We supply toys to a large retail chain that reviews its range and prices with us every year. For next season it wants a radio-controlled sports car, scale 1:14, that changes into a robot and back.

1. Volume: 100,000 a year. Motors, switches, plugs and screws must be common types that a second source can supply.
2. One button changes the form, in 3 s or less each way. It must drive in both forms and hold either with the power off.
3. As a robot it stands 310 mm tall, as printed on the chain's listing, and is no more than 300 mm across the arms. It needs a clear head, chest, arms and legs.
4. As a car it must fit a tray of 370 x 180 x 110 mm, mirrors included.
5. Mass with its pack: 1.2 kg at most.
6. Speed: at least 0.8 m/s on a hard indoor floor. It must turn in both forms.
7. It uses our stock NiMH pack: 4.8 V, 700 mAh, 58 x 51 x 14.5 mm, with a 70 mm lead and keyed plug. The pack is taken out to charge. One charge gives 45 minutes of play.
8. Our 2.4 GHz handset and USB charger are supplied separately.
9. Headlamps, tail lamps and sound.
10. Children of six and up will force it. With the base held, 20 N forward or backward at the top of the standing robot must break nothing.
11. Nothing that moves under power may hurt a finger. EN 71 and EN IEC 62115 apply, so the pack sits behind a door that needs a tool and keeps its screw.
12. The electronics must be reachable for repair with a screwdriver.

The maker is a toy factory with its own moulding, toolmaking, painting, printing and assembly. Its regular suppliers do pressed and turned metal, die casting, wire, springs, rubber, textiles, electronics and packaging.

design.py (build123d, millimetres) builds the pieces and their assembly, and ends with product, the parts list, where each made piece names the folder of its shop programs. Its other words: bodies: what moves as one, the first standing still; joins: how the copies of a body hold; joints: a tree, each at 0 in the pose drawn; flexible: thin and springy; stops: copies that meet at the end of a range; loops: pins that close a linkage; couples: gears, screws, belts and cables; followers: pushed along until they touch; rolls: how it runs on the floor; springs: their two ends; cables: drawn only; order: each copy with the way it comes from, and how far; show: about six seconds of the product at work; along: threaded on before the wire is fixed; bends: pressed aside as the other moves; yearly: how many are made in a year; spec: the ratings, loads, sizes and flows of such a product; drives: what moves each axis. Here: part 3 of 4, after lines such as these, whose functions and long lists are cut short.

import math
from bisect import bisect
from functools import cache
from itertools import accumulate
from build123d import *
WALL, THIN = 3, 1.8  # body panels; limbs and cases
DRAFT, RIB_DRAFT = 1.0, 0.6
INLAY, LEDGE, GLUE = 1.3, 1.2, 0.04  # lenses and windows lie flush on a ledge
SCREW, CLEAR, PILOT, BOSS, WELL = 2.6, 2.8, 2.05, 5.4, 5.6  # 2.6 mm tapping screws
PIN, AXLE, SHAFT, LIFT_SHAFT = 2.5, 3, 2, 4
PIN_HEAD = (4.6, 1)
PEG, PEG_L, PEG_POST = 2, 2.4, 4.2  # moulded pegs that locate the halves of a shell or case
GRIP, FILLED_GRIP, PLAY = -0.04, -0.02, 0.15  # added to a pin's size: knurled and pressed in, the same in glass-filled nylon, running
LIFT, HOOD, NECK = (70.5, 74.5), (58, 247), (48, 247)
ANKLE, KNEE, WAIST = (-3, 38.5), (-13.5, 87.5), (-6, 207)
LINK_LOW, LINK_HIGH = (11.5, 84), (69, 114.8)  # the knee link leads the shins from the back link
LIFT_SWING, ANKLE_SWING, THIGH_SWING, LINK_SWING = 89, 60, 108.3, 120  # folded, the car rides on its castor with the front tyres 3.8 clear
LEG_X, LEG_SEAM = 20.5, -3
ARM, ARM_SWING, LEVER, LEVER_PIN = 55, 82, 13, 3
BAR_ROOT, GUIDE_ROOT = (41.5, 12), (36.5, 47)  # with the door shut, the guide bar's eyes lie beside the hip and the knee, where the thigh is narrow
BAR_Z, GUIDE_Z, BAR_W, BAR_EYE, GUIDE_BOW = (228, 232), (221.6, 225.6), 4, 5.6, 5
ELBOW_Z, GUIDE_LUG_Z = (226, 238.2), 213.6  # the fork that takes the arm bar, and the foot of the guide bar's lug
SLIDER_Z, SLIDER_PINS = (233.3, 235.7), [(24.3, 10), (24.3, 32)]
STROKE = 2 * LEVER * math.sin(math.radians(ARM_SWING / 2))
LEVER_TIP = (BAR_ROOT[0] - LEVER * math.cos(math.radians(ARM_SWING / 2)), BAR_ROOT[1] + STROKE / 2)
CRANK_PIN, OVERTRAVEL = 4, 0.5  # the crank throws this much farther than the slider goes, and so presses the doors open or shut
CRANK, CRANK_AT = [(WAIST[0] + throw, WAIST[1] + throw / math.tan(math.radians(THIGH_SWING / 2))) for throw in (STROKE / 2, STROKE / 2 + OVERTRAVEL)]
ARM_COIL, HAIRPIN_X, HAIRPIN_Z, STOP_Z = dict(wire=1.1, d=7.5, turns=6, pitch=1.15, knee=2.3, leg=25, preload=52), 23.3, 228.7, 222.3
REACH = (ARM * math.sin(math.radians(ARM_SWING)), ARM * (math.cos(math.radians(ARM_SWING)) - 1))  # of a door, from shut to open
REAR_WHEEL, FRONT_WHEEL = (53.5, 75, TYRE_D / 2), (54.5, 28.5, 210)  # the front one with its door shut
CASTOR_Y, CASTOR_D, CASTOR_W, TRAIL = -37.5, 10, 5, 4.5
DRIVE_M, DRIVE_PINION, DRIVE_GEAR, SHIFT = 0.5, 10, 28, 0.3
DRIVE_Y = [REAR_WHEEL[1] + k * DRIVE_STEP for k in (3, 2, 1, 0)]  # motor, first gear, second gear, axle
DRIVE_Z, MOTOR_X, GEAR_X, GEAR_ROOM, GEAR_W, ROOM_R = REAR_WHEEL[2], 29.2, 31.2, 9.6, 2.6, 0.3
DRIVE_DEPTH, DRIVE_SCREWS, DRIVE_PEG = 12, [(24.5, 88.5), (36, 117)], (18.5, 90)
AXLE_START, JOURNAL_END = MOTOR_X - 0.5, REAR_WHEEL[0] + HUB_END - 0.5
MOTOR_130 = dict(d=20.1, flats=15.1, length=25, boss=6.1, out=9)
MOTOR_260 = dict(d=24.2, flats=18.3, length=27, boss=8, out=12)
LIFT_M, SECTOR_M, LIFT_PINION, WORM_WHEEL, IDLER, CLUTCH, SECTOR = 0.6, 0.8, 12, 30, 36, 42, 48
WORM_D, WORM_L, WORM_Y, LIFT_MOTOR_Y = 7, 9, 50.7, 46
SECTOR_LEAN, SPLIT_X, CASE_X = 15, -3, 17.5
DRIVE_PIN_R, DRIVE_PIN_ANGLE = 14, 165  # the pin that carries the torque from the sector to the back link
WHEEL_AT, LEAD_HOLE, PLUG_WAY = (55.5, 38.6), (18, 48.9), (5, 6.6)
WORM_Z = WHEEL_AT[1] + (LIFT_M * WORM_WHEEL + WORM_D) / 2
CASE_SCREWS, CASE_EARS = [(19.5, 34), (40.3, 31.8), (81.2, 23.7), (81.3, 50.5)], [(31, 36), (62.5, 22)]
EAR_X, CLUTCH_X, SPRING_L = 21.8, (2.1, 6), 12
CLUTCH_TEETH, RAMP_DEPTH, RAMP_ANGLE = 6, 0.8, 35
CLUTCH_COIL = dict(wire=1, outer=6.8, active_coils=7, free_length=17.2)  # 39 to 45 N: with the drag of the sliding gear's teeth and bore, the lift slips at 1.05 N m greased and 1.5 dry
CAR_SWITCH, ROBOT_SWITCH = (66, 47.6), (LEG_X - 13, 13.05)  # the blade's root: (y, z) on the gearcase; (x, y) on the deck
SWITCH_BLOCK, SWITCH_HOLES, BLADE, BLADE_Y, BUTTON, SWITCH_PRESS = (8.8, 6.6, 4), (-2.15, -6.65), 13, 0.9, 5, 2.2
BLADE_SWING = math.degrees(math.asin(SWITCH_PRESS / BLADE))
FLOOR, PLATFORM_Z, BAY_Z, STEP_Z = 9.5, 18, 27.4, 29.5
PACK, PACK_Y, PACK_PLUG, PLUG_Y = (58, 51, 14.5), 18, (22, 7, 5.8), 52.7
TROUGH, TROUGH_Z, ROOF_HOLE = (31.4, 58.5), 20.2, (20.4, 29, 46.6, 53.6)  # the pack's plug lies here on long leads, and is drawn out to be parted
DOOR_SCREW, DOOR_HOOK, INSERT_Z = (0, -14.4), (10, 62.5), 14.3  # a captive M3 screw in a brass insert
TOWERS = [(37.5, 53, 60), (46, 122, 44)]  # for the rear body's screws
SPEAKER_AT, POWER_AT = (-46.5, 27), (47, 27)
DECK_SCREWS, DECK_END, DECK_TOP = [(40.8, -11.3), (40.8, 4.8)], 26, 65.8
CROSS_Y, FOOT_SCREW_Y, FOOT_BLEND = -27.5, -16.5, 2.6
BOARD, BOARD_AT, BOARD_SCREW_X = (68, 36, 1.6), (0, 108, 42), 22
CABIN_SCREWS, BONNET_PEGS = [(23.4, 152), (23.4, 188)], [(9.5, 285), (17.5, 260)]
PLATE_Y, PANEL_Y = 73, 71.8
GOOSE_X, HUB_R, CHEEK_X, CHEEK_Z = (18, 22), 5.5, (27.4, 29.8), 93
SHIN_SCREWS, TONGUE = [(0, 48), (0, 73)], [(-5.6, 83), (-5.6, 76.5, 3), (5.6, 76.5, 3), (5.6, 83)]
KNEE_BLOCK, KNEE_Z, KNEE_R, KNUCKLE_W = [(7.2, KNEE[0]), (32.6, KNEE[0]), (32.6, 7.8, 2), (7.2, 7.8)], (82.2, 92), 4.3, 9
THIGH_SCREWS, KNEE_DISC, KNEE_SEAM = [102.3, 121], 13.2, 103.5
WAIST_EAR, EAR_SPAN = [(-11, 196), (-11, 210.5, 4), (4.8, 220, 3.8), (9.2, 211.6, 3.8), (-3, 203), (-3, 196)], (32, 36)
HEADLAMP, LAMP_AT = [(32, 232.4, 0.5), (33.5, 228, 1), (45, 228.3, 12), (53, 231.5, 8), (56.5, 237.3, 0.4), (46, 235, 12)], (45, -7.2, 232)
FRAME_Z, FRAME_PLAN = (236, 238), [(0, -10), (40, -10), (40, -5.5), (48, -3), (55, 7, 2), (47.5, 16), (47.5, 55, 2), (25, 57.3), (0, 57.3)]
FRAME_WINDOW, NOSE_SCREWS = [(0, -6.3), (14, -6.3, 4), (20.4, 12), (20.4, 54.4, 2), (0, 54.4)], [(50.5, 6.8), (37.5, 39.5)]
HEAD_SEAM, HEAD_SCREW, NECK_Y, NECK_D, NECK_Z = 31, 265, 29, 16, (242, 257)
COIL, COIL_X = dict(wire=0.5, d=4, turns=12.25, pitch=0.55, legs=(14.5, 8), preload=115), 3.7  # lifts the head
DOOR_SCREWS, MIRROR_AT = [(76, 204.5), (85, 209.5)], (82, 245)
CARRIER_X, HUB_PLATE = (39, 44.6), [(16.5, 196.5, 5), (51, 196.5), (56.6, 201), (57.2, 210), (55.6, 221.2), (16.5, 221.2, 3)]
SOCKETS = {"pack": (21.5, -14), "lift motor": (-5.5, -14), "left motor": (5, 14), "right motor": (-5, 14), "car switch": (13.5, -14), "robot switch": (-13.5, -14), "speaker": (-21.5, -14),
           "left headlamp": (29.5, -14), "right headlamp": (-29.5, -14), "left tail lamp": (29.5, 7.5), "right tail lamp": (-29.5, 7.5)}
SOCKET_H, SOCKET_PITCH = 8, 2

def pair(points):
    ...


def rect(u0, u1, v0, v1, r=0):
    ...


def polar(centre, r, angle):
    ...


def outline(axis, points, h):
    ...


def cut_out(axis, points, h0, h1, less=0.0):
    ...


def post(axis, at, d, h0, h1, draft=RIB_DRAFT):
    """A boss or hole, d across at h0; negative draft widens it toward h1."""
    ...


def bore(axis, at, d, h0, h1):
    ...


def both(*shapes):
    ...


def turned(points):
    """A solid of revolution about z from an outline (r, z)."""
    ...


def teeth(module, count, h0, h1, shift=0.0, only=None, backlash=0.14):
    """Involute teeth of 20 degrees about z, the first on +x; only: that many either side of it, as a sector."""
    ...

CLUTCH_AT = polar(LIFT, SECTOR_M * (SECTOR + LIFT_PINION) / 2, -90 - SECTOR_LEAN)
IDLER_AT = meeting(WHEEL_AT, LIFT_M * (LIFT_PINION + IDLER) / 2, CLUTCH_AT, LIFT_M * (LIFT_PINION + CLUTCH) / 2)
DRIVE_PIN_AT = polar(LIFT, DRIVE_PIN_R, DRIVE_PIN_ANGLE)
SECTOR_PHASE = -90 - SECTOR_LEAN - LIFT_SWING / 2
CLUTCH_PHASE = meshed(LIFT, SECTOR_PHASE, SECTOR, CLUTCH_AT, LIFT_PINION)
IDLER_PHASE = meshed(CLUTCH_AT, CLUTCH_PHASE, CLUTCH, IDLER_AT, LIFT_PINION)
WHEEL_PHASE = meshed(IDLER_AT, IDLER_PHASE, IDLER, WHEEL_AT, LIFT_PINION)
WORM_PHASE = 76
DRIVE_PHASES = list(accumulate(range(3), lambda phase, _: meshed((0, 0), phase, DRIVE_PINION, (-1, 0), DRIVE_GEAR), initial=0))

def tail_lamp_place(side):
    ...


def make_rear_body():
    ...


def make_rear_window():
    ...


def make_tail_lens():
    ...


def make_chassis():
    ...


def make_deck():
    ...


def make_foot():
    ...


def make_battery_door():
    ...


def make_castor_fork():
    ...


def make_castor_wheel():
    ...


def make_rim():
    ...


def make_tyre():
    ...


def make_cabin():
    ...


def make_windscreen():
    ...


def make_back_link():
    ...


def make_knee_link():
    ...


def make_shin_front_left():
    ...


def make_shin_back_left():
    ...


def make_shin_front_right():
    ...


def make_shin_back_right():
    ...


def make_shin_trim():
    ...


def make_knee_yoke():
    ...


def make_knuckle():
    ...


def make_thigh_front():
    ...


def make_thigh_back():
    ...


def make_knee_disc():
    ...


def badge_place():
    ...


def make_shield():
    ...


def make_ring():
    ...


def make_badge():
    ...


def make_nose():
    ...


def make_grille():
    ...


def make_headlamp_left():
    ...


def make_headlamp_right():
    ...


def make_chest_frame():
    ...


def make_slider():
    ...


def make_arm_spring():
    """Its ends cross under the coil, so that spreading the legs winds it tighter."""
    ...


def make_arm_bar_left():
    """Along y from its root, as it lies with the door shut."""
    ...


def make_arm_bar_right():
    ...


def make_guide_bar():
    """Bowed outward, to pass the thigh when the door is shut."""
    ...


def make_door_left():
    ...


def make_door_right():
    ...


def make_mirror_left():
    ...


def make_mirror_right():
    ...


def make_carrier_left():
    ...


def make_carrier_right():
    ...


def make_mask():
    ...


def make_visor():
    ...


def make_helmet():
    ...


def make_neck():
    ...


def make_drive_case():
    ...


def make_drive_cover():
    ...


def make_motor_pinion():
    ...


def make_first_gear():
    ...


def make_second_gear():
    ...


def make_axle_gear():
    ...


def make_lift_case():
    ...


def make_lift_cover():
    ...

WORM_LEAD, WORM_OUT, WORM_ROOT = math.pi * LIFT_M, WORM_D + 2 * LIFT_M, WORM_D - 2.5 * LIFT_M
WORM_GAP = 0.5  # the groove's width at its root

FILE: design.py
def make_worm():
    flare = (WORM_OUT + 0.4 - WORM_ROOT) / 2 * math.tan(math.radians(20))
    groove = [(WORM_ROOT / 2, -WORM_GAP / 2), (WORM_OUT / 2 + 0.2, -WORM_GAP / 2 - flare), (WORM_OUT / 2 + 0.2, WORM_GAP / 2 + flare), (WORM_ROOT / 2, WORM_GAP / 2)]
    turn = Solid.sweep(Face(outline("y", groove, 0)), Wire([Edge.make_helix(WORM_LEAD, WORM_LEAD, WORM_D / 2)]), is_frenet=True)
    with BuildPart() as worm:
        add(turned([(0, 0), (WORM_ROOT / 2 - 0.1, 0), (WORM_OUT / 2, 1.3), (WORM_OUT / 2, WORM_L - 1.3), (WORM_ROOT / 2 - 0.1, WORM_L), (0, WORM_L)]).rotate(Axis.Z, 90))
        for k in range(-1, int(WORM_L / WORM_LEAD) + 2):
            add(Pos(0, 0, k * WORM_LEAD) * turn, mode=Mode.SUBTRACT)
        add(bore("z", (0, 0), SHAFT + GRIP, 0, WORM_L), mode=Mode.SUBTRACT)
    return worm.part


def make_worm_wheel():
    with BuildPart() as wheel:
        add([teeth(LIFT_M, WORM_WHEEL, -4.5, -1.5, backlash=0.16), teeth(LIFT_M, LIFT_PINION, -9.5, -4.5, SHIFT)])
        add(bore("z", (0, 0), SHAFT + PLAY, -10, 0), mode=Mode.SUBTRACT)
    return wheel.part


def make_idler():
    with BuildPart() as gear:
        add([teeth(LIFT_M, IDLER, -9, -5.5, -SHIFT), post("z", (0, 0), 8.9, -5.5, 1, RIB_DRAFT), teeth(LIFT_M, LIFT_PINION, 1, 6.2, SHIFT)])
        add(bore("z", (0, 0), SHAFT + PLAY, -10, 10), mode=Mode.SUBTRACT)
    return gear.part


def clutch_ramps(less=0.0):
    """Face teeth that ride over each other when the robot is forced by hand."""
    root, tip = CLUTCH_X[1] + 0.3, CLUTCH_X[1] - RAMP_DEPTH
    wide = 0.4 + (root - tip) / math.tan(math.radians(RAMP_ANGLE))
    ramp = cut_out("x", [(-wide, root), (-0.4, tip), (0.4, tip), (wide, root)], 4.8 + less, 7.6 - less, less)
    return [ramp.rotate(Axis.Z, 360 * k / CLUTCH_TEETH) for k in range(CLUTCH_TEETH)]


def make_clutch_gear():
    with BuildPart() as gear:
        add(teeth(LIFT_M, CLUTCH, *CLUTCH_X, -SHIFT))
        add([*clutch_ramps(-0.04), bore("z", (0, 0), AXLE + PLAY, 0, 10)], mode=Mode.SUBTRACT)
    return gear.part


def make_output_pinion():
    with BuildPart() as pinion:
        add([bore("z", (0, 0), 16, CLUTCH_X[1], 7.9), *clutch_ramps(), teeth(SECTOR_M, LIFT_PINION, 7.9, 15.6, SHIFT)])
        add([bore("z", (0, 0), AXLE + GRIP, 0, 20), post("z", (0, 0), AXLE + 0.2, 13, 20, -DRAFT)], mode=Mode.SUBTRACT)
    return pinion.part


def make_sector():
    rim, pin = SECTOR_M * SECTOR / 2 - 4.4, polar((0, 0), DRIVE_PIN_R, DRIVE_PIN_ANGLE - SECTOR_PHASE)
    with BuildPart() as sector:
        add(teeth(SECTOR_M, SECTOR, 8.2, 15.4, -SHIFT, only=7))
        add(post("z", (0, 0), 2 * rim, 15.4, 11.4, DRAFT), mode=Mode.SUBTRACT)
        add([post("z", (0, 0), 10.6, 9, 15.6), post("z", (0, 0), 10.6, 9, 5), post("z", (0, 0), 9, 15, CASE_X + 0.4), post("z", pin, 6.8, 8.2, 15.5)])
        add([bore("z", (0, 0), LIFT_SHAFT + FILLED_GRIP, 0, 20), post("z", (0, 0), LIFT_SHAFT + 0.2, 14, 20, -DRAFT), bore("z", pin, AXLE + FILLED_GRIP, 0, 20)], mode=Mode.SUBTRACT)
    return sector.part


def make_clutch_spring():
    with BuildPart() as spring:
        add(turned(rect(CLUTCH_COIL["outer"] / 2 - CLUTCH_COIL["wire"], CLUTCH_COIL["outer"] / 2, 0, SPRING_L)))
    return spring.part


def make_head_spring():
    r, high, (first, second) = COIL["d"] / 2, COIL["turns"] * COIL["pitch"], COIL["legs"]
    wire = COIL["wire"]
    with BuildPart() as spring:
        add(turned(rect(r - wire / 2, r + wire / 2, -wire / 2, high + wire / 2, wire * 0.45)))
        add([bore("y", (r, 0), wire * 0.98, -first, 0), bore("x", (r, high), wire * 0.98, -second, 0)])
    return spring.part


# Steel pins: (diameter, length, head or collar as (diameter, height, place), each knurl's from and to); the shank points to -z. The knurled lengths are drawn smooth
PINS = {"short pin": (PIN, 7, (*PIN_HEAD, 0), (-6.7, -4.4)), "long pin": (PIN, 12, (*PIN_HEAD, 0), (-11.7, -4.8)), "elbow pin": (PIN, 12, (*PIN_HEAD, 0), (-5.7, -0.5)),
        "neck pin": (PIN, 22, (*PIN_HEAD, 0), (-2.8, -0.5)),
        "front axle": (AXLE, 15, (5, 1, 0), (-14.5, -8.9)), "rear axle": (AXLE, 25, None, (-24.5, -18.3), (-11.9, -9)), "lift shaft": (LIFT_SHAFT, 2 * GOOSE_X[1], None, (-17, -0.5)),
        "clutch shaft": (AXLE, 2 * CASE_X, (6.8, 1, SPRING_L - CASE_X - CLUTCH_X[0]), (-30.3, -23.6)), "drive pin": (AXLE, 13, (5, 1, 0), (-3.8, -0.5)),
        "castor axle": (PIN, 10, None, (-2.3, -0.4)), "link pin": (PIN, 12, None, (-2.8, -0.4)), "knee pin": (PIN, 23, None, (-6, -0.5)), "crank pin": (CRANK_PIN, 14, None, (-3.8, -0.4))}


def pin_profile(name):
    """(r, z) from the tip's middle to the other end's."""
    d, length, head, *_ = PINS[name]
    r, lead = d / 2, 0.3
    points = [(0, -length), (r - lead, -length), (r, lead - length)]
    if head:
        wide, high, z = head
        points += [(r, z), (wide / 2, z), (wide / 2, z + high - 0.3), (wide / 2 - 0.3, z + high)]
        if not z:
            return points + [(0, high)]
        points += [(r, z + high)]
    return points + [(r, -lead), (r - lead, 0), (0, 0)]


def make_pin(name):
    with BuildPart() as pin:
        add(turned(pin_profile(name)))
    return pin.part


def make_board():
    length, width, thick = BOARD
    with BuildPart() as board:
        add(cut_out("z", rect(-length / 2, length / 2, -width / 2, width / 2), 0, thick))
        add([bore("z", p, CLEAR, 0, thick) for p in pair([(BOARD_SCREW_X, 0)])], mode=Mode.SUBTRACT)
    return board.part


# ---------------------------------------------------------------- bought parts

def make_screw(length):
    """TAPPING 2.6, pan head with a cross recess."""
    with BuildPart() as screw:
        add(turned([(0, -length), (0.25, -length), (SCREW / 2, 2.1 - length), (SCREW / 2, 0), (2.45, 0), (2.45, 2.16, 1.1), (0, 2.16)]))
        add([cut_out("z", rect(-a, a, -b, b), 1, 3) for a, b in ((1.3, 0.3), (0.3, 1.3))], mode=Mode.SUBTRACT)
    return screw.part


def make_dowel(d, length):
    with BuildPart() as dowel:
        add(turned([(0, 0), (d / 2 - 0.2, 0), (d / 2, 0.2), (d / 2, length - 0.2), (d / 2 - 0.2, length), (0, length)]))
    return dowel.part

def make_motor(d, flats, length, boss, out):
    with BuildPart() as motor:
        add(turned([(0, 0), (d / 2, 0, 0.9), (d / 2, 5 - length), (d / 2 - 0.5, 5 - length), (d / 2 - 0.5, -length), (boss / 2, -length), (boss / 2, -length - 1.5), (0, -length - 1.5)]))
        add(cut_out("z", rect(-d, d, -flats / 2, flats / 2), -40, 0), mode=Mode.INTERSECT)
        add([bore("z", (0, 0), boss, 0, 1.6), *both(cut_out("z", rect(d / 3 - 0.2, d / 3 + 0.2, -1, 1), -length - 3, -length))])
        add(bore("z", (0, 0), SHAFT + 0.04, -2.6, 2), mode=Mode.SUBTRACT)
    return motor.part


def make_motor_shaft(out, **_):
    with BuildPart() as shaft:
        add(turned([(0, -2.5), (SHAFT / 2, -2.5), (SHAFT / 2, out - 0.2), (SHAFT / 2 - 0.2, out), (0, out)]))
    return shaft.part


def make_end_switch():
    long, wide, high = SWITCH_BLOCK
    with BuildPart() as block:
        add([cut_out("z", rect(-long, 0, -wide / 2, wide / 2, 0.4), 0, high), cut_out("z", rect(-1, 8, -BLADE_Y - 0.15, -BLADE_Y + 0.15), 0.7, high - 0.7)])
        add([cut_out("z", rect(-long - 3, 1 - long, y - 0.15, y + 0.15), 1.2, high - 1.2) for y in (BLADE_Y, -BLADE_Y)])
        add([bore("z", (x, 0), PEG, 0, high) for x in SWITCH_HOLES], mode=Mode.SUBTRACT)
    return block.part


def make_switch_blade():
    high = SWITCH_BLOCK[2]
    with BuildPart() as blade:
        add(cut_out("z", rect(0.03, BLADE + 1, -0.15, 0.15), 0.7, high - 0.7))
        add(cut_out("z", [(BLADE - 1.2, 0), (BLADE + 1.2, 0), (BLADE + 1.2, BUTTON, 1.15), (BLADE - 1.2, BUTTON, 1.15)], 0.7, high - 0.7))
    return blade.part


def make_power_switch():
    with BuildPart() as switch:
        add([cut_out("z", rect(-3.45, 3.45, -6.35, 6.35), 0, 8), *[cut_out("z", rect(-0.2, 0.2, y - 0.6, y + 0.6), 8, 11.2) for y in (-4.7, 0, 4.7)]])
        add(cut_out("z", rect(-1.6, 1.6, -4.05, 4.05), 0, 1), mode=Mode.SUBTRACT)
    return switch.part


def make_power_lever():
    with BuildPart() as lever:
        add(cut_out("z", rect(-1.5, 1.5, -4, 0), -4, 0.95))
    return lever.part


def make_speaker():
    with BuildPart() as speaker:
        add(turned([(0, 1.6), (5, 2), (12, 0.6), (12, 0), (14, 0), (14, 1.1), (11.4, 3.1), (6.75, 3.1), (6.75, 5, 0.5), (0, 5)]))
        add(cut_out("z", rect(-2.5, 2.5, 7.2, 10.6), 3, 3.7))  # solder pads
    return speaker.part


def make_lamp():
    """LED 3."""
    with BuildPart() as lamp:
        add([turned([(0, 0), (1.9, 0), (1.9, 1), (1.5, 1), (1.5, 5.16, 1.45), (0, 5.16)]), *both(cut_out("z", rect(1, 1.5, -0.25, 0.25), -4, 0))])
    return lamp.part


def make_socket():
    """PH socket with its keyed plug."""
    with BuildPart() as socket:
        add([cut_out("z", rect(-2.95, 2.95, -2.8, 1.7, 0.3), 0, 6), cut_out("z", rect(-2.9, 2.9, -2.2, 1.2, 0.3), 6, SOCKET_H), cut_out("z", rect(-0.5, 0.5, 1.2, 1.7), 6, SOCKET_H)])
    return socket.part


def make_pack_plug():
    """The pack's plug in its flying socket."""
    long, wide, high = PACK_PLUG
    with BuildPart() as plug:
        add([cut_out("z", rect(-long / 2, 4, -wide / 2, wide / 2, 0.4), 0, high), cut_out("z", rect(4, long / 2, 0.7 - wide / 2, wide / 2 - 0.7), 0.8, high - 0.8)])
    return plug.part


def make_door_screw():
    """M3 x 10, threaded at the tip only."""
    with BuildPart() as screw:
        add(turned([(0, -10), (1.2, -10), (1.5, -9.7), (1.5, -6.6), (1.1, -6.4), (1.1, 0), (2.8, 0), (2.8, 2.2, 1.2), (0, 2.2)]))
        add([cut_out("z", rect(-a, a, -b, b), 1, 3) for a, b in ((1.5, 0.35), (0.35, 1.5))], mode=Mode.SUBTRACT)
    return screw.part


def make_insert():
    """INSERT M3x4."""
    with BuildPart() as insert:
        add(turned(rect(1.5, 2, -4, 0)))
    return insert.part


def make_pack():
    wide, long, high = PACK
    with BuildPart() as pack:
        add(cut_out("y", rect(-wide / 2, wide / 2, 0, high, high / 2 - 0.1), -long / 2, long / 2))
    return pack.part


# ---------------------------------------------------------------- places

X, Y, Z = Vector(1, 0, 0), Vector(0, 1, 0), Vector(0, 0, 1)
SIDES = (1, -1)  # left, right: odd copies are on the left
HERE = Location()


def aimed(point, way):
    """A screw or pin that bears at the point, its shank pointing that way."""
    return Location(Plane(point, z_dir=-way))


def on_axis(x, centre, phase=0, side=1):
    """A round piece whose z lies along x, outward on that side, turned by phase."""
    return Location(Plane((side * x, *centre), x_dir=(0, *polar((0, 0), 1, phase)), z_dir=side * X))


def opened(side, x, y, z):
    """Where a point of the shut door lies when the door is open."""
    return Vector(side * (x + REACH[0]), y + REACH[1], z)


def bar_place(side, root, z=0):
    return Pos(side * root[0], root[1], z) * Rot(0, 0, -side * ARM_SWING)


def bar_end(side, root, z):
    return opened(side, root[0], root[1] + ARM, z)


def front_hub(side):
    x, y, z = opened(1, *FRONT_WHEEL)
    return on_axis(x, (y, z), 0, side)


DOOR_PLACES = [Pos(side * REACH[0], REACH[1], 0) for side in SIDES]
WHEEL_PLACES = [on_axis(REAR_WHEEL[0], REAR_WHEEL[1:], 0, side) for side in SIDES] + [front_hub(side) for side in SIDES]
DRIVE_MOTOR_PLACES = [on_axis(MOTOR_X, (DRIVE_Y[0], DRIVE_Z), 90, side) for side in SIDES]
LIFT_MOTOR_PLACE = Location(Plane((SPLIT_X, LIFT_MOTOR_Y, WORM_Z), x_dir=X, z_dir=Y))
CAR_SWITCH_PLACE = Location(Plane((CASE_X + SWITCH_BLOCK[2], *CAR_SWITCH), x_dir=-Y, z_dir=-X))
ROBOT_SWITCH_PLACE = Location(Plane((*ROBOT_SWITCH, DECK_TOP + SWITCH_BLOCK[2]), x_dir=X, z_dir=-Z))
BLADE_PLACES = [CAR_SWITCH_PLACE * Pos(0, BLADE_Y, 0), ROBOT_SWITCH_PLACE * Pos(0, BLADE_Y, 0) * Rot(0, 0, -BLADE_SWING)]
POWER_PLACE = Pos(*POWER_AT, FLOOR + WALL)
CASTOR_AXLE = (CASTOR_Y - TRAIL, CASTOR_D / 2)
SPRING_PLACE = Location(Plane((COIL_X, *NECK), x_dir=Z, z_dir=-X))
LINK_PLACE = on_axis(0, LINK_LOW, math.degrees(math.atan2(LINK_HIGH[1] - LINK_LOW[1], LINK_HIGH[0] - LINK_LOW[0])))
HEADLAMP_PLACES = [aimed((side * LAMP_AT[0], LAMP_AT[1] + 1, LAMP_AT[2]), Y) for side in SIDES]
TAIL_LAMP_PLACES = [tail_lamp_place(side) * Pos(0, 0, -7) for side in SIDES]

# Screws by what they hold: length, and (where the head bears, which way the shank points) for each
SCREWS = {
    "feet": (8, [((x, y, PLATFORM_Z - 2), Z) for x, y in pair([(LEG_X, FOOT_SCREW_Y)])]),
    "deck": (8, [((x, y, STEP_Z - 2), Z) for x, y in pair(DECK_SCREWS)]),
    "rear body": (8, [((x, y, z - THIN), Z) for x, y, z in pair(TOWERS)]),
    "lift drive": (8, [((x, y, z + 2), -Z) for x, y, z in pair([(EAR_X, *ear) for ear in CASE_EARS])]),
    "lower shins": (8, [((side * LEG_X, LEG_SEAM + THIN, SHIN_SCREWS[0][1]), -Y) for side in SIDES]),
    "upper shins": (10, [((side * LEG_X, LEG_SEAM + THIN, SHIN_SCREWS[1][1]), -Y) for side in SIDES]),
    "thighs": (12, [((x, LEG_SEAM + THIN, z), -Y) for x, z in pair([(LEG_X, z) for z in THIGH_SCREWS])]),
    "wheel drive": (10, [((x, y, DRIVE_Z + 2), -Z) for x, y in pair(DRIVE_SCREWS)]),
    "lift case": (20, [((-CASE_X, *p), X) for p in CASE_SCREWS]),
    "board": (8, [((x, y, BOARD_AT[2] + BOARD[2]), -Z) for x, y in pair([(BOARD_SCREW_X, BOARD_AT[1])])]),
    "cabin": (8, [((x, PLATE_Y, z), Y) for x, z in pair(CABIN_SCREWS)]),
    "nose": (8, [((x, y, FRAME_Z[0]), Z) for x, y in pair(NOSE_SCREWS)]),
    "left door": (8, [(opened(1, CARRIER_X[1], *p), X) for p in DOOR_SCREWS]),
    "right door": (8, [(opened(-1, CARRIER_X[1], *p), -X) for p in DOOR_SCREWS]),
    "head": (10, [((0, HEAD_SEAM + THIN, HEAD_SCREW), -Y)])}
SCREW_LENGTHS = sorted({length for length, _ in SCREWS.values()})
SHORT_PINS = {
    "castor": [((0, CASTOR_Y, PLATFORM_Z - 4.6), Z)],
    "slider": [((x, y, SLIDER_Z[0] - 0.15), Z) for x, y in pair(SLIDER_PINS)],
    "waist": [((side * 39.9, *WAIST), -side * X) for side in SIDES],
    "hood": [((side * 23.1, *HOOD), -side * X) for side in SIDES]}
LONG_PINS = {
    "bar roots": [((x, y, BAR_Z[0] - 0.15), Z) for x, y in pair([BAR_ROOT])],
    "guide roots": [((x, y, GUIDE_Z[0] - 0.15), Z) for x, y in pair([GUIDE_ROOT])],
    "guide ends": [(bar_end(side, GUIDE_ROOT, GUIDE_Z[1] + 0.15), -Z) for side in SIDES]}


def screws_of(length):
    return [(job, seat) for job, (size, seats) in SCREWS.items() if size == length for seat in seats]


def screws(job):
    """The copies' names."""
    length = SCREWS[job][0]
    return [f"Screw {length}-{k + 1}" for k, (other, _) in enumerate(screws_of(length)) if other == job]


def pins(job):
    name, table = ("Short pin", SHORT_PINS) if job in SHORT_PINS else ("Long pin", LONG_PINS)
    return [f"{name}-{k + 1}" for k, other in enumerate(j for j, seats in table.items() for _ in seats) if other == job]


if __name__ == "__main__":
    screw = {length: make_screw(length) for length in SCREW_LENGTHS}
    short_pin, long_pin, front_axle, rear_axle = map(make_pin, ("short pin", "long pin", "front axle", "rear axle"))
    rim, tyre, foot, trim, disc, knuckle, guide, lens, lamp = make_rim(), make_tyre(), make_foot(), make_shin_trim(), make_knee_disc(), make_knuckle(), make_guide_bar(), make_tail_lens(), make_lamp()
    motor, motor_shaft, switch, blade = make_motor(**MOTOR_130), make_motor_shaft(**MOTOR_130), make_end_switch(), make_switch_blade()
    socket, arm_spring, elbow_pin, link_pin = make_socket(), make_arm_spring(), make_pin("elbow pin"), make_pin("link pin")
    pinion, first, second, last = make_motor_pinion(), make_first_gear(), make_second_gear(), make_axle_gear()
    gear_shaft, knee_pin, crank_pin = make_dowel(SHAFT, 12), make_pin("knee pin"), make_pin("crank pin")
    geared = lambda k, side: on_axis(GEAR_X, (DRIVE_Y[k], DRIVE_Z), DRIVE_PHASES[k], side)
    assembly = Compound(children=[
        HERE * make_chassis(),  # Chassis-1
        HERE * make_deck(),  # Deck-1
        HERE * make_rear_body(),  # Rear body-1
        HERE * make_rear_window(),  # Rear window-1
        *[tail_lamp_place(side) * lens for side in SIDES],  # Tail lens
        *[place * lamp for place in TAIL_LAMP_PLACES],  # Tail lamp
        *[Pos(side * LEG_X, 0, 0) * foot for side in SIDES],  # Foot
        HERE * make_battery_door(),  # Battery door-1
        aimed((*DOOR_SCREW, FLOOR - THIN), Z) * make_door_screw(),  # Door screw-1
        aimed((*DOOR_SCREW, INSERT_Z), Z) * make_insert(),  # Insert-1
        Pos(0, PACK_Y, BAY_Z - 1.8 - PACK[2]) * make_pack(),  # Pack-1
        Pos(*BOARD_AT) * make_board(),  # Board-1
        *[Pos(*BOARD_AT) * Pos(*at, BOARD[2]) * socket for at in SOCKETS.values()],  # Socket
        Pos(0, PLUG_Y, FLOOR) * make_pack_plug(),  # Pack plug-1
        Pos(*SPEAKER_AT, FLOOR + WALL) * make_speaker(),  # Speaker-1
        POWER_PLACE * make_power_switch(),  # Power switch-1
        POWER_PLACE * make_power_lever(),  # Power lever-1
        *[place * switch for place in (CAR_SWITCH_PLACE, ROBOT_SWITCH_PLACE)],  # End switch
        *[place * blade for place in BLADE_PLACES],  # Switch blade
        Pos(0, CASTOR_Y, 0) * make_castor_fork(),  # Castor fork-1
        on_axis(0, CASTOR_AXLE) * make_castor_wheel(),  # Castor wheel-1
        on_axis(PINS["castor axle"][1] / 2, CASTOR_AXLE) * make_pin("castor axle"),  # Castor axle-1
        *[place * rim for place in WHEEL_PLACES],  # Rim
        *[place * tyre for place in WHEEL_PLACES],  # Tyre
        *[aimed((side * AXLE_START, *REAR_WHEEL[1:]), side * X) * rear_axle for side in SIDES],  # Rear axle
        *[aimed(opened(side, CARRIER_X[0] - 0.1, *FRONT_WHEEL[1:]), side * X) * front_axle for side in SIDES],  # Front axle
        HERE * make_drive_case(),  # Drive case-1
        HERE * make_drive_cover(),  # Drive cover-1
        *[place * motor for place in DRIVE_MOTOR_PLACES],  # Wheel motor
        *[place * motor_shaft for place in DRIVE_MOTOR_PLACES],  # Wheel motor shaft
        *[geared(0, side) * pinion for side in SIDES],  # Motor pinion
        *[geared(1, side) * first for side in SIDES],  # First gear
        *[geared(2, side) * second for side in SIDES],  # Second gear
        *[geared(3, side) * last for side in SIDES],  # Axle gear
        *[on_axis(30, (y, DRIVE_Z), 0, side) * gear_shaft for y in DRIVE_Y[1:3] for side in SIDES],  # Gear shaft
        HERE * make_lift_case(),  # Lift case-1
        HERE * make_lift_cover(),  # Lift cover-1
        LIFT_MOTOR_PLACE * make_motor(**MOTOR_260),  # Lift motor-1
        LIFT_MOTOR_PLACE * make_motor_shaft(**MOTOR_260),  # Lift motor shaft-1
        LIFT_MOTOR_PLACE * Pos(0, 0, WORM_Y - LIFT_MOTOR_Y) * Rot(0, 0, WORM_PHASE) * make_worm(),  # Worm-1
        on_axis(0, WHEEL_AT, WHEEL_PHASE) * make_worm_wheel(),  # Worm wheel-1
        on_axis(-15, WHEEL_AT) * make_dowel(SHAFT, 20),  # Worm wheel shaft-1
        on_axis(0, IDLER_AT, IDLER_PHASE) * make_idler(),  # Idler-1
        on_axis(-13, IDLER_AT) * make_dowel(SHAFT, 24),  # Idler shaft-1
        on_axis(0, CLUTCH_AT, CLUTCH_PHASE) * make_clutch_gear(),  # Clutch gear-1
        on_axis(0, CLUTCH_AT, CLUTCH_PHASE) * make_output_pinion(),  # Output pinion-1
        on_axis(CLUTCH_X[0] - SPRING_L, CLUTCH_AT) * make_clutch_spring(),  # Clutch spring-1
        aimed((-CASE_X, *CLUTCH_AT), X) * make_pin("clutch shaft"),  # Clutch shaft-1
        on_axis(0, LIFT, SECTOR_PHASE) * make_sector(),  # Sector-1
        aimed((GOOSE_X[1], *LIFT), -X) * make_pin("lift shaft"),  # Lift shaft-1
        aimed((GOOSE_X[1], *DRIVE_PIN_AT), -X) * make_pin("drive pin"),  # Drive pin-1
        HERE * make_back_link(),  # Back link-1
        HERE * make_cabin(),  # Cabin-1
        HERE * make_windscreen(),  # Windscreen-1
        LINK_PLACE * make_knee_link(),  # Knee link-1
        *[on_axis(PINS["link pin"][1] / 2, at) * link_pin for at in (LINK_HIGH, LINK_LOW)],  # Link pin
        Pos(LEG_X, 0, 0) * make_shin_front_left(),  # Left shin front-1
        Pos(LEG_X, 0, 0) * make_shin_back_left(),  # Left shin back-1
        Pos(-LEG_X, 0, 0) * make_shin_front_right(),  # Right shin front-1
        Pos(-LEG_X, 0, 0) * make_shin_back_right(),  # Right shin back-1
        *[Pos(side * LEG_X, 0, 0) * trim for side in SIDES],  # Shin trim
        HERE * make_knee_yoke(),  # Knee yoke-1
        *[on_axis(KNEE_BLOCK[1][0] - 0.3, KNEE, 0, side) * knee_pin for side in SIDES],  # Knee pin
        *[Pos(side * LEG_X, 0, 0) * knuckle for side in SIDES],  # Knuckle
        HERE * make_thigh_front(),  # Thigh front-1
        HERE * make_thigh_back(),  # Thigh back-1
        *[aimed((side * LEG_X, -17.9 - GLUE, THIGH_SCREWS[0]), Y) * disc for side in SIDES],  # Knee disc
        HERE * make_shield(),  # Shield-1
        badge_place() * Pos(0, 0, GLUE) * make_ring(),  # Ring-1
        badge_place() * Pos(0, 0, GLUE) * make_badge(),  # Badge-1
        *[on_axis(EAR_SPAN[1] - 0.1, CRANK_AT, 0, side) * crank_pin for side in SIDES],  # Crank pin
        HERE * make_chest_frame(),  # Chest frame-1
        HERE * make_nose(),  # Nose-1
        HERE * make_grille(),  # Grille-1
        HERE * make_headlamp_left(),  # Left headlamp lens-1
        HERE * make_headlamp_right(),  # Right headlamp lens-1
        *[place * lamp for place in HEADLAMP_PLACES],  # Headlamp
        HERE * make_slider(),  # Slider-1
        *[on_axis(HAIRPIN_X, (CRANK[0], HAIRPIN_Z), 90 - 90 * side, side) * arm_spring for side in SIDES],  # Arm spring
        bar_place(1, BAR_ROOT) * make_arm_bar_left(),  # Left arm bar-1
        bar_place(-1, BAR_ROOT) * make_arm_bar_right(),  # Right arm bar-1
        *[bar_place(side, GUIDE_ROOT, sum(GUIDE_Z) / 2) * Rot(0, 90 - 90 * side, 0) * guide for side in SIDES],  # Guide bar
        DOOR_PLACES[0] * make_carrier_left(),  # Left carrier-1
        DOOR_PLACES[1] * make_carrier_right(),  # Right carrier-1
        *[aimed(bar_end(side, BAR_ROOT, ELBOW_Z[1]), -Z) * elbow_pin for side in SIDES],  # Elbow pin
        DOOR_PLACES[0] * make_door_left(),  # Left door-1
        DOOR_PLACES[1] * make_door_right(),  # Right door-1
        DOOR_PLACES[0] * make_mirror_left(),  # Left mirror-1
        DOOR_PLACES[1] * make_mirror_right(),  # Right mirror-1
        HERE * make_mask(),  # Mask-1
        HERE * make_visor(),  # Visor-1
        HERE * make_helmet(),  # Helmet-1
        HERE * make_neck(),  # Neck-1
        aimed((11.25, *NECK), -X) * make_pin("neck pin"),  # Neck pin-1
        SPRING_PLACE * make_head_spring(),  # Head spring-1
        *[aimed(*seat) * short_pin for seats in SHORT_PINS.values() for seat in seats],  # Short pin
        *[aimed(*seat) * long_pin for seats in LONG_PINS.values() for seat in seats],  # Long pin
        *[aimed(*seat) * screw[8] for _, seat in screws_of(8)],  # Screw 8
        *[aimed(*seat) * screw[10] for _, seat in screws_of(10)],  # Screw 10
        *[aimed(*seat) * screw[12] for _, seat in screws_of(12)],  # Screw 12
        *[aimed(*seat) * screw[20] for _, seat in screws_of(20)],  # Screw 20
    ])


# ---------------------------------------------------------------- product

MATTE, GLOSS, WHITE, BLUE, SMOKE, GEAR = "#232325 paint", "#121214 plastic", "#f4f5f8 plastic", "#0f6fe0 plastic", "#15181e plastic", "#eeeadf plastic"
MADE = {
    ("ABS", GLOSS): ["Chassis", "Deck", "Battery door", "Drive case", "Drive cover", "Lift case", "Lift cover", "Knuckle", "Shield", "Badge",
                     "Chest frame", "Grille", "Left carrier", "Right carrier", "Left mirror", "Right mirror", "Visor"],
    ("ABS", MATTE): ["Rear body", "Cabin", "Nose", "Left door", "Right door"],
    ("ABS", WHITE): ["Foot", "Left shin front", "Left shin back", "Right shin front", "Right shin back", "Thigh front", "Thigh back", "Mask", "Helmet", "Neck"],
    ("ABS", BLUE): ["Shin trim", "Knee disc"], ("ABS", "#1d4f9c plastic"): ["Rim"], ("PC", "#1626d8 plastic"): ["Ring"],
    ("PC", SMOKE): ["Rear window", "Windscreen"], ("PC", "#b01418 plastic"): ["Tail lens"], ("PC", "clear"): ["Left headlamp lens", "Right headlamp lens"],
    ("acetal (POM)", GEAR): ["Castor fork", "Castor wheel", "Motor pinion", "Second gear", "Worm", "Idler", "Output pinion"],
    ("PA6-GF30", GLOSS): ["Back link", "Knee link", "Knee yoke", "Slider", "Left arm bar", "Right arm bar", "Guide bar"], ("PA6-GF30", GEAR): ["Clutch gear", "Sector"],
    ("PA6", GEAR): ["First gear", "Axle gear", "Worm wheel"], ("rubber NR", "black rubber"): ["Tyre"],
    ("cold-heading steel C10C", "blackened steel"): ["Short pin", "Long pin", "Elbow pin", "Neck pin", "Drive pin", "Link pin", "Knee pin", "Crank pin", "Front axle"],
    ("cold-heading steel C10C", "nickel"): ["Rear axle", "Castor axle", "Lift shaft", "Clutch shaft"],
    ("spring steel", "steel"): ["Clutch spring", "Arm spring"], ("stainless spring steel 301", "stainless steel"): ["Head spring"], ("FR4", "green"): ["Board"]}
WHEEL_MOTOR, LIFT_MOTOR = [f"small brushed DC motor {size}, with knurled shaft and 100 nF suppressor" for size in ("130, 6 V, 12500 rpm", "260, 4.8 V, 10000 rpm")]
END_SWITCH, POWER_SWITCH = "end-of-travel leaf switch, normally open, 0.5 A 16 V, 3 mm of travel", "on-off slide switch SS12, 3 A"
DOWELS = {"Gear shaft": (SHAFT, 12), "Worm wheel shaft": (SHAFT, 20), "Idler shaft": (SHAFT, 24)}


def unit(name, material, finish, grams):
    return {"bought": name, "material": material, "finish": finish, "grams": grams}


def copies(*names):
    return [name if name[-1].isdigit() else name + "-1" for name in names]


def two(name):
    return [name + "-1", name + "-2"]


def hinge(name, on, moves, at, axis, span=None, **more):
    return {"name": name, "type": "hinge", "on": on, "moves": moves, "at": list(at), "axis": list(axis), **({"range": span} if span else {}), **more}


def slide(name, on, moves, at, axis, span, **more):
    return {**hinge(name, on, moves, at, axis, span, **more), "type": "slide"}


def geared_to(follows, drive, ratio, *between):
    return {"follows": follows, "drive": drive, "ratio": ratio, "between": copies(*between)}


def put(names, way=None, travel=30):
    names = [name if name[0] == "@" else copies(name)[0] for name in ([names] if isinstance(names, str) else names)]
    return {"put": names, **({"from": list(way), "travel": travel} if way else {})}


def group(name, *steps):
    return {"group": name, "steps": list(steps)}


def screwed(job, travel=25):
    return put(screws(job), -SCREWS[job][1][0][1], travel)


def each_side(names, travel=30):
    return [put(name, side * X, travel) for name, side in zip(names, SIDES)]


sockets = [f"Socket-{k + 1}" for k in range(len(SOCKETS))]
bodies = {
    "base": [],
    "back": [*copies("Back link", "Cabin", "Windscreen", "Sector", "Lift shaft", "Drive pin", "Link pin"), *screws("cabin"), *pins("hood")],
    "chest": [*copies("Chest frame", "Nose", "Grille", "Left headlamp lens", "Right headlamp lens", "Neck pin", "Head spring"), *two("Headlamp"), *screws("nose"), *pins("slider"), *pins("bar roots"), *pins("guide roots")],
    "shins": [*copies("Left shin front", "Left shin back", "Right shin front", "Right shin back", "Knee yoke"), *two("Shin trim"), *two("Knee pin"), *screws("lower shins"), *screws("upper shins"), "Link pin-2"],
    "thighs": [*copies("Thigh front", "Thigh back", "Shield", "Ring", "Badge"), *two("Knuckle"), *two("Knee disc"), *two("Crank pin"), *screws("thighs"), *pins("waist")],
    "head": [*copies("Mask", "Visor", "Helmet", "Neck"), *screws("head")],
    "knee link": copies("Knee link"), "slider": [*copies("Slider"), *two("Arm spring")], "castor": copies("Castor fork", "Castor axle"), "castor wheel": copies("Castor wheel"),
    "lift rotor": copies("Lift motor shaft", "Worm"), "worm wheel": copies("Worm wheel"), "idler": copies("Idler"),
    "clutch": copies("Clutch gear", "Output pinion", "Clutch spring", "Clutch shaft"),
    "car blade": ["Switch blade-1"], "robot blade": ["Switch blade-2"], "power lever": copies("Power lever")}
joints = [
    hinge("lift", "base", "back", (0, *LIFT), X, [0, LIFT_SWING]),
    hinge("bonnet", "back", "chest", (0, *HOOD), -X, [0, LIFT_SWING + 2]),
    hinge("ankle", "base", "shins", (0, *ANKLE), X, [0, ANKLE_SWING]),
    hinge("knee", "shins", "thighs", (0, *KNEE), X, [-0.5, THIGH_SWING - ANKLE_SWING + 1]),
    hinge("knee link", "back", "knee link", (0, *LINK_HIGH), X, [-LINK_SWING, 0.5]),
    hinge("head", "chest", "head", (0, *NECK), X, [0, LIFT_SWING + 5]),
    slide("slider", "chest", "slider", (SLIDER_PINS[0][0], SLIDER_PINS[0][1], SLIDER_Z[0]), -Y, [0, STROKE + 0.2]),
    hinge("castor swivel", "base", "castor", (0, CASTOR_Y, PLATFORM_Z - 3), Z),
    hinge("castor wheel", "castor", "castor wheel", (0, *CASTOR_AXLE), X),
    hinge("lift rotor", "base", "lift rotor", (SPLIT_X, LIFT_MOTOR_Y, WORM_Z), Y),
    hinge("worm wheel", "base", "worm wheel", (SPLIT_X, *WHEEL_AT), X),
    hinge("idler", "base", "idler", (0, *IDLER_AT), X),
    hinge("clutch", "base", "clutch", (0, *CLUTCH_AT), X),
    hinge("car switch", "base", "car blade", (BLADE_PLACES[0] * Pos(0, 0, 2)).position, X, [0, BLADE_SWING + 1]),
    hinge("robot switch", "base", "robot blade", (BLADE_PLACES[1] * Pos(0, 0, 2)).position, Z, [-BLADE_SWING, 1]),
    slide("power", "base", "power lever", POWER_PLACE.position, Y, [0, 4], holds_by=copies("Power lever", "Power switch"))]
loops = [{"between": ["thighs", "chest"], "at": [0, *WAIST], "axis": [1, 0, 0]},
         {"between": ["knee link", "shins"], "at": [0, *LINK_LOW], "axis": [1, 0, 0]},
         {"between": ["slider", "thighs"], "type": "slot", "at": [HAIRPIN_X + 4, *CRANK], "axis": [1, 0, 0], "along": [0, 0, 1]}]
couples = [geared_to("clutch", "lift", -SECTOR / LIFT_PINION, "Output pinion", "Sector"), geared_to("idler", "clutch", -CLUTCH / LIFT_PINION, "Idler", "Clutch gear"),
           geared_to("worm wheel", "idler", -IDLER / LIFT_PINION, "Worm wheel", "Idler"), geared_to("lift rotor", "worm wheel", WORM_WHEEL, "Worm", "Worm wheel")]
drives = [{"joint": "lift", "by": copies("Lift motor", "Lift motor shaft"), "rated": 0.9, "peak": 1.5, "speed": 38, "brake": True}]
joins = [[*copies(a, b), how] for how, pairs in {
    "glue": [("Rear window", "Rear body"), ("Windscreen", "Cabin"), ("Grille", "Nose"), ("Left headlamp lens", "Nose"), ("Right headlamp lens", "Nose"), ("Shield", "Thigh front"),
             ("Ring", "Shield"), ("Badge", "Ring"), ("Visor", "Mask"), ("Speaker", "Chassis"), ("Power switch", "Chassis"), ("End switch-1", "Lift cover"), ("End switch-2", "Deck")],
    "solder": [(socket, "Board") for socket in sockets], "rests": [("Pack plug", "Battery door")], "clamp": [(spring, "Slider") for spring in two("Arm spring")],
    "press": [("Worm", "Lift motor shaft"), ("Output pinion", "Clutch shaft"), ("Sector", "Lift shaft"), ("Back link", "Lift shaft"), ("Drive pin", "Back link"), ("Drive pin", "Sector"),
              ("Link pin", "Back link"), ("Neck pin", "Chest frame"), ("Insert", "Chassis"),
              ("Castor axle", "Castor fork"), (pins("castor")[0], "Chassis"), ("Link pin-2", "Knee yoke"),
              *[(pin, "Chest frame") for job in ("slider", "bar roots", "guide roots") for pin in pins(job)]]}.items() for a, b in pairs]
trains, shins, doors, wheels = [], [], [], []

for k, side, hand in ((1, 1, "left"), (2, -1, "right")):
    own, its, out = (lambda name: f"{name}-{k}"), (lambda name: f"{hand.capitalize()} {name}-1"), side * X
    end_pins, front = [own("Elbow pin"), pins("guide ends")[k - 1]], [f"{name}-{k + 2}" for name in ("Rim", "Tyre")]
    stages = [f"{hand} {name}" for name in ("rotor", "first gear", "second gear", "wheel")]
    gears = [own(name) for name in ("Motor pinion", "First gear", "Second gear", "Axle gear")]
    bodies |= {stages[0]: [gears[0], own("Wheel motor shaft")], stages[1]: [gears[1]], stages[2]: [gears[2]], stages[3]: [gears[3], *map(own, ("Rear axle", "Rim", "Tyre"))],
               f"{hand} bar": [its("arm bar")], f"{hand} guide": [own("Guide bar")], f"{hand} front wheel": [own("Front axle"), *front],
               f"{hand} door": [*map(its, ("carrier", "door", "mirror")), *screws(f"{hand} door"), *end_pins]}
    joints += [*[hinge(stage, "base", stage, (side * (GEAR_X + 5 if stage != stages[0] else MOTOR_X), y, DRIVE_Z), X) for stage, y in zip(stages, DRIVE_Y)],
               hinge(f"{hand} shoulder", "chest", f"{hand} bar", (side * BAR_ROOT[0], BAR_ROOT[1], sum(BAR_Z) / 2), side * Z, [0, ARM_SWING + 0.5]),
               hinge(f"{hand} guide", "chest", f"{hand} guide", (side * GUIDE_ROOT[0], GUIDE_ROOT[1], sum(GUIDE_Z) / 2), side * Z, [0, ARM_SWING + 0.5]),
               hinge(f"{hand} elbow", f"{hand} bar", f"{hand} door", bar_end(side, BAR_ROOT, sum(BAR_Z) / 2), -side * Z, [0, ARM_SWING + 0.5]),
               hinge(f"{hand} front wheel", f"{hand} door", f"{hand} front wheel", opened(side, CARRIER_X[0] + 2, *FRONT_WHEEL[1:]), X)]
    loops += [{"between": [f"{hand} guide", f"{hand} door"], "at": list(bar_end(side, GUIDE_ROOT, sum(GUIDE_Z) / 2)), "axis": [0, 0, 1]},
              {"between": ["slider", f"{hand} bar"], "type": "slot", "at": [side * LEVER_TIP[0], LEVER_TIP[1], sum(SLIDER_Z) / 2], "axis": [0, 0, 1], "along": [1, 0, 0]}]
    couples += [geared_to(stages[i], stages[i + 1], -DRIVE_GEAR / DRIVE_PINION, gears[i], gears[i + 1]) for i in (2, 1, 0)]
    drives += [{"joint": stages[3], "by": [own("Wheel motor"), own("Wheel motor shaft")], "rated": 0.02, "peak": 0.05, "speed": 2400}]
    joins += [[a, b, "glue"] for a, b in ((own("Tail lens"), "Rear body-1"), (own("Tail lamp"), "Chassis-1"), (own("Headlamp"), "Chest frame-1"), (own("Shin trim"), its("shin front")),
                                         (own("Knee disc"), "Thigh front-1"), (its("mirror"), its("door")))]
    joins += [[a, b, "press"] for a, b in ((gears[0], own("Wheel motor shaft")), (gears[3], own("Rear axle")), (own("Rim"), own("Rear axle")), (own("Tyre"), own("Rim")), (front[0], own("Front axle")), front,
                                          (own("Knee pin"), "Knee yoke-1"), (own("Crank pin"), "Thigh front-1"), (pins("waist")[k - 1], "Thigh front-1"), (pins("hood")[k - 1], "Back link-1"),
                                          *[(pin, its("carrier")) for pin in end_pins])]
    trains += [group(f"{hand} train", put([own("Wheel motor"), own("Wheel motor shaft")]), *[put(gear, out, 15) for gear in gears], put(own("Rear axle"), out, 45),
                     put([f"Gear shaft-{k}", f"Gear shaft-{k + 2}"], out, 35)), put(f"@{hand} train", Z)]
    shins += [group(f"{hand} shin", put(its("shin front")), put(own("Shin trim"), -Y), put(its("shin back"), Y), put(screws("lower shins")[k - 1], Y)), put(f"@{hand} shin", Z, 70)]
    doors += [group(f"{hand} front wheel", put(front[0]), put(front[1], -out)),
              group(f"{hand} door", put(its("carrier")), put(its("door"), out), screwed(f"{hand} door"), put(its("mirror"), out), put(f"@{hand} front wheel", out), put(own("Front axle"), -out)),
              put(f"@{hand} door", out), put(end_pins, Z, 40)]
    wheels += [group(f"{hand} wheel", put(own("Rim")), put(own("Tyre"), -out)), put(f"@{hand} wheel", out)]

order = [
    put("Chassis"), put("Insert", -Z), put("Castor fork", -Z), put(pins("castor"), -Z), put("Castor wheel", -Z), put("Castor axle", X, 70),
    put(two("Foot"), Z), screwed("feet"), put("Speaker", Z, 60), put(["Power switch", "Power lever"], Z, 60),
    put("Drive case", Z, 60), *trains, put("Drive cover", Z, 50), screwed("wheel drive"),
    group("lift motor", put(["Lift motor", "Lift motor shaft"]), put("Worm", Y)),
    group("clutch", put("Clutch shaft"), put("Clutch spring", X), put("Clutch gear", X), put("Output pinion", X)),
    group("lift drive", put("Lift case"), put(["Idler shaft", "Worm wheel shaft"], X), put("Idler", X), put("Worm wheel", X), put("@lift motor", X), put("@clutch", X, 40), put("Sector", X),
          put("Lift cover", X), screwed("lift case")),
    group("board", put("Board"), put(sockets, Z)), put("@board", Z), screwed("board"), put(two("Tail lamp"), Z), put("@lift drive", Z, 50), screwed("lift drive", 70),
    {"put": ["End switch-1", "Switch blade-1"], "path": [[4, 0, 0], [0, 0, 50]]},
    *shins, put("Deck", Z, 70), screwed("deck"), {"put": ["End switch-2", "Switch blade-2"], "path": [[0, 0, 3.1], [0, 8, 0], [0, 0, 30]]}, put("Knee yoke", Z), screwed("upper shins"), put("Knee link", Z), put("Link pin-2", X, 60),
    group("thighs", put("Thigh front"), put("Shield", -Y), put("Ring", -Y), put("Badge", -Y), put(two("Knee disc"), -Y), put(two("Knuckle"), Y), put("Thigh back", Y), screwed("thighs"), *each_side(two("Crank pin"))),
    put("@thighs", Z), *each_side(two("Knee pin")),
    group("head", put("Mask"), put("Visor", -Y), put("Neck", Y), put("Helmet", Y), screwed("head"), put("Head spring", -Z)),
    group("cabin", put("Cabin"), put("Windscreen", Y)),
    group("slider", put("Slider"), *each_side(two("Arm spring"), 15)),
    group("chest", put("Chest frame"), put(two("Headlamp"), -Z, 40), put("@slider", -Z, 40), put(pins("slider"), -Z, 40), put(["Left arm bar", "Right arm bar"], -Z, 40), put(pins("bar roots"), -Z, 40),
          {"put": two("Guide bar"), "path": [[0, 5, 0], [0, 0, -30]]}, put(pins("guide roots"), -Z), put("@head", -Y, 70), put("Neck pin", X, 70), put("Back link", Y, 40), *each_side(pins("hood"), 50), put("@cabin", Y), screwed("cabin")),
    put("@chest", Z, 160), put("Lift shaft", X, 80), put("Drive pin", X, 50), put("Link pin", X, 70), *each_side(pins("waist")),
    group("nose", put("Nose"), put(["Grille", "Left headlamp lens", "Right headlamp lens"], -Y)), {"put": ["@nose"], "path": [[0, 0, 3], [0, -100, 0]]}, screwed("nose", 50), *doors,
    group("rear body", put("Rear body"), put("Rear window", Z), put(two("Tail lens"), Y)), put("@rear body", Y, 160), screwed("rear body", 70), *wheels,
    put(["Pack", "Pack plug"], -Z), {"put": ["Battery door-1"], "path": [[0, -2.8, 0], [0, 0, -20]]}, put("Door screw", -Z)]

# One rail: 4.8 V from the pack, through the power switch, a 2 A resettable fuse and a reverse-blocking transistor; a regulator gives the controller and the radio 3.3 V.
# Wheel motors (0.2 A running, 0.8 A stalled): a 4 A transistor bridge and a 0.3 A resettable fuse each, on 24 AWG pairs. The wheels stand while the lift runs.
# Lift motor (0.5 A running, 1.7 A stalled): a 4 A bridge that brakes it at rest and a 0.75 A resettable fuse, on a 24 AWG pair. The controller reads its current, and backs off when something is caught.
# End switches: inputs of the controller, which brakes the lift there within 2.2 degrees and lets it creep to its stop. Speaker (0.2 A peak) and the four lamps (10 mA each): one transistor for each group. All on 28 AWG pairs.
POWER_WIRE, SIGNAL_WIRE, BEND = 1.2, 0.8, 3.1  # diameters; the radius of a bend, in diameters
LOOP_Z, LOOP_Y = 58, 83  # the leads arch out of the front sockets


def lead(d, colour, *legs):
    """A wire of straight runs and round bends; each leg is a body and the corners that lie on it."""
    through = []
    for body, points in legs:
        points = [Vector(p) for p in points]
        ways = [(b - a).normalized() for a, b in zip(points, points[1:])]
        marks = [(points[0], ways[0])]
        for corner, a, b in zip(points[1:], ways, ways[1:]):
            t = BEND * d * math.tan(math.radians(a.get_angle(b)) / 2)
            marks += [(corner - a * t, a), (corner + b * t, b)]
        through += [[body, list(p), list(way)] for p, way in [*marks, (points[-1], ways[-1])]]
    return {"d": d, "finish": colour + " plastic", "through": through}


def rising(socket, pole, z=LOOP_Z):
    """The first run of a lead, out of its plug."""
    x, y = (u + v for u, v in zip(SOCKETS[socket], BOARD_AT))
    return [(x + pole * SOCKET_PITCH / 2, y, h) for h in (BOARD_AT[2] + BOARD[2] + SOCKET_H, z)]


def forward(socket, pole, x, z, top=LOOP_Z):
    """Out of a front socket, and down into a lane beside the lift's gearcase."""
    return [*rising(socket, pole, top), (x, LOOP_Y, top), (x, LOOP_Y, z)]


def folded(pole, end, y):
    """The slack of a lead, along the trough's roof and back into that end of the pack's plug."""
    high, pin = TROUGH_Z - 3 - pole * 0.6, (PLUG_Y + pole * 1.25, FLOOR + PACK_PLUG[2] / 2)
    return [(-end * 14, y, high), (end * 28, y, high), (end * 28, *pin), (end * PACK_PLUG[0] / 2, *pin)]


(power_x, power_y), power_top, pack_end = POWER_AT, FLOOR + WALL + 11.2, PACK_Y + PACK[1] / 2
cables = [lead(POWER_WIRE, "black", ("base", [*forward("pack", -1, 25.6, 39), (25.6, 48.4, 39), (25.6, 48.4, TROUGH_Z - 2.4), *folded(-1, -1, pack_end + 2.1)])),
          lead(POWER_WIRE, "red", ("base", [*forward("pack", 1, 27.8, 41), (27.8, 40, 41), (power_x, power_y + 4.7, 41), (power_x, power_y + 4.7, power_top)])),
          lead(POWER_WIRE, "red", ("base", [(power_x, power_y, power_top), (power_x, power_y, 35), (31, 36, 35), (27.4, 50, 35), (27.4, 50, TROUGH_Z - 3.6), *folded(1, -1, pack_end + 2.1)]))]
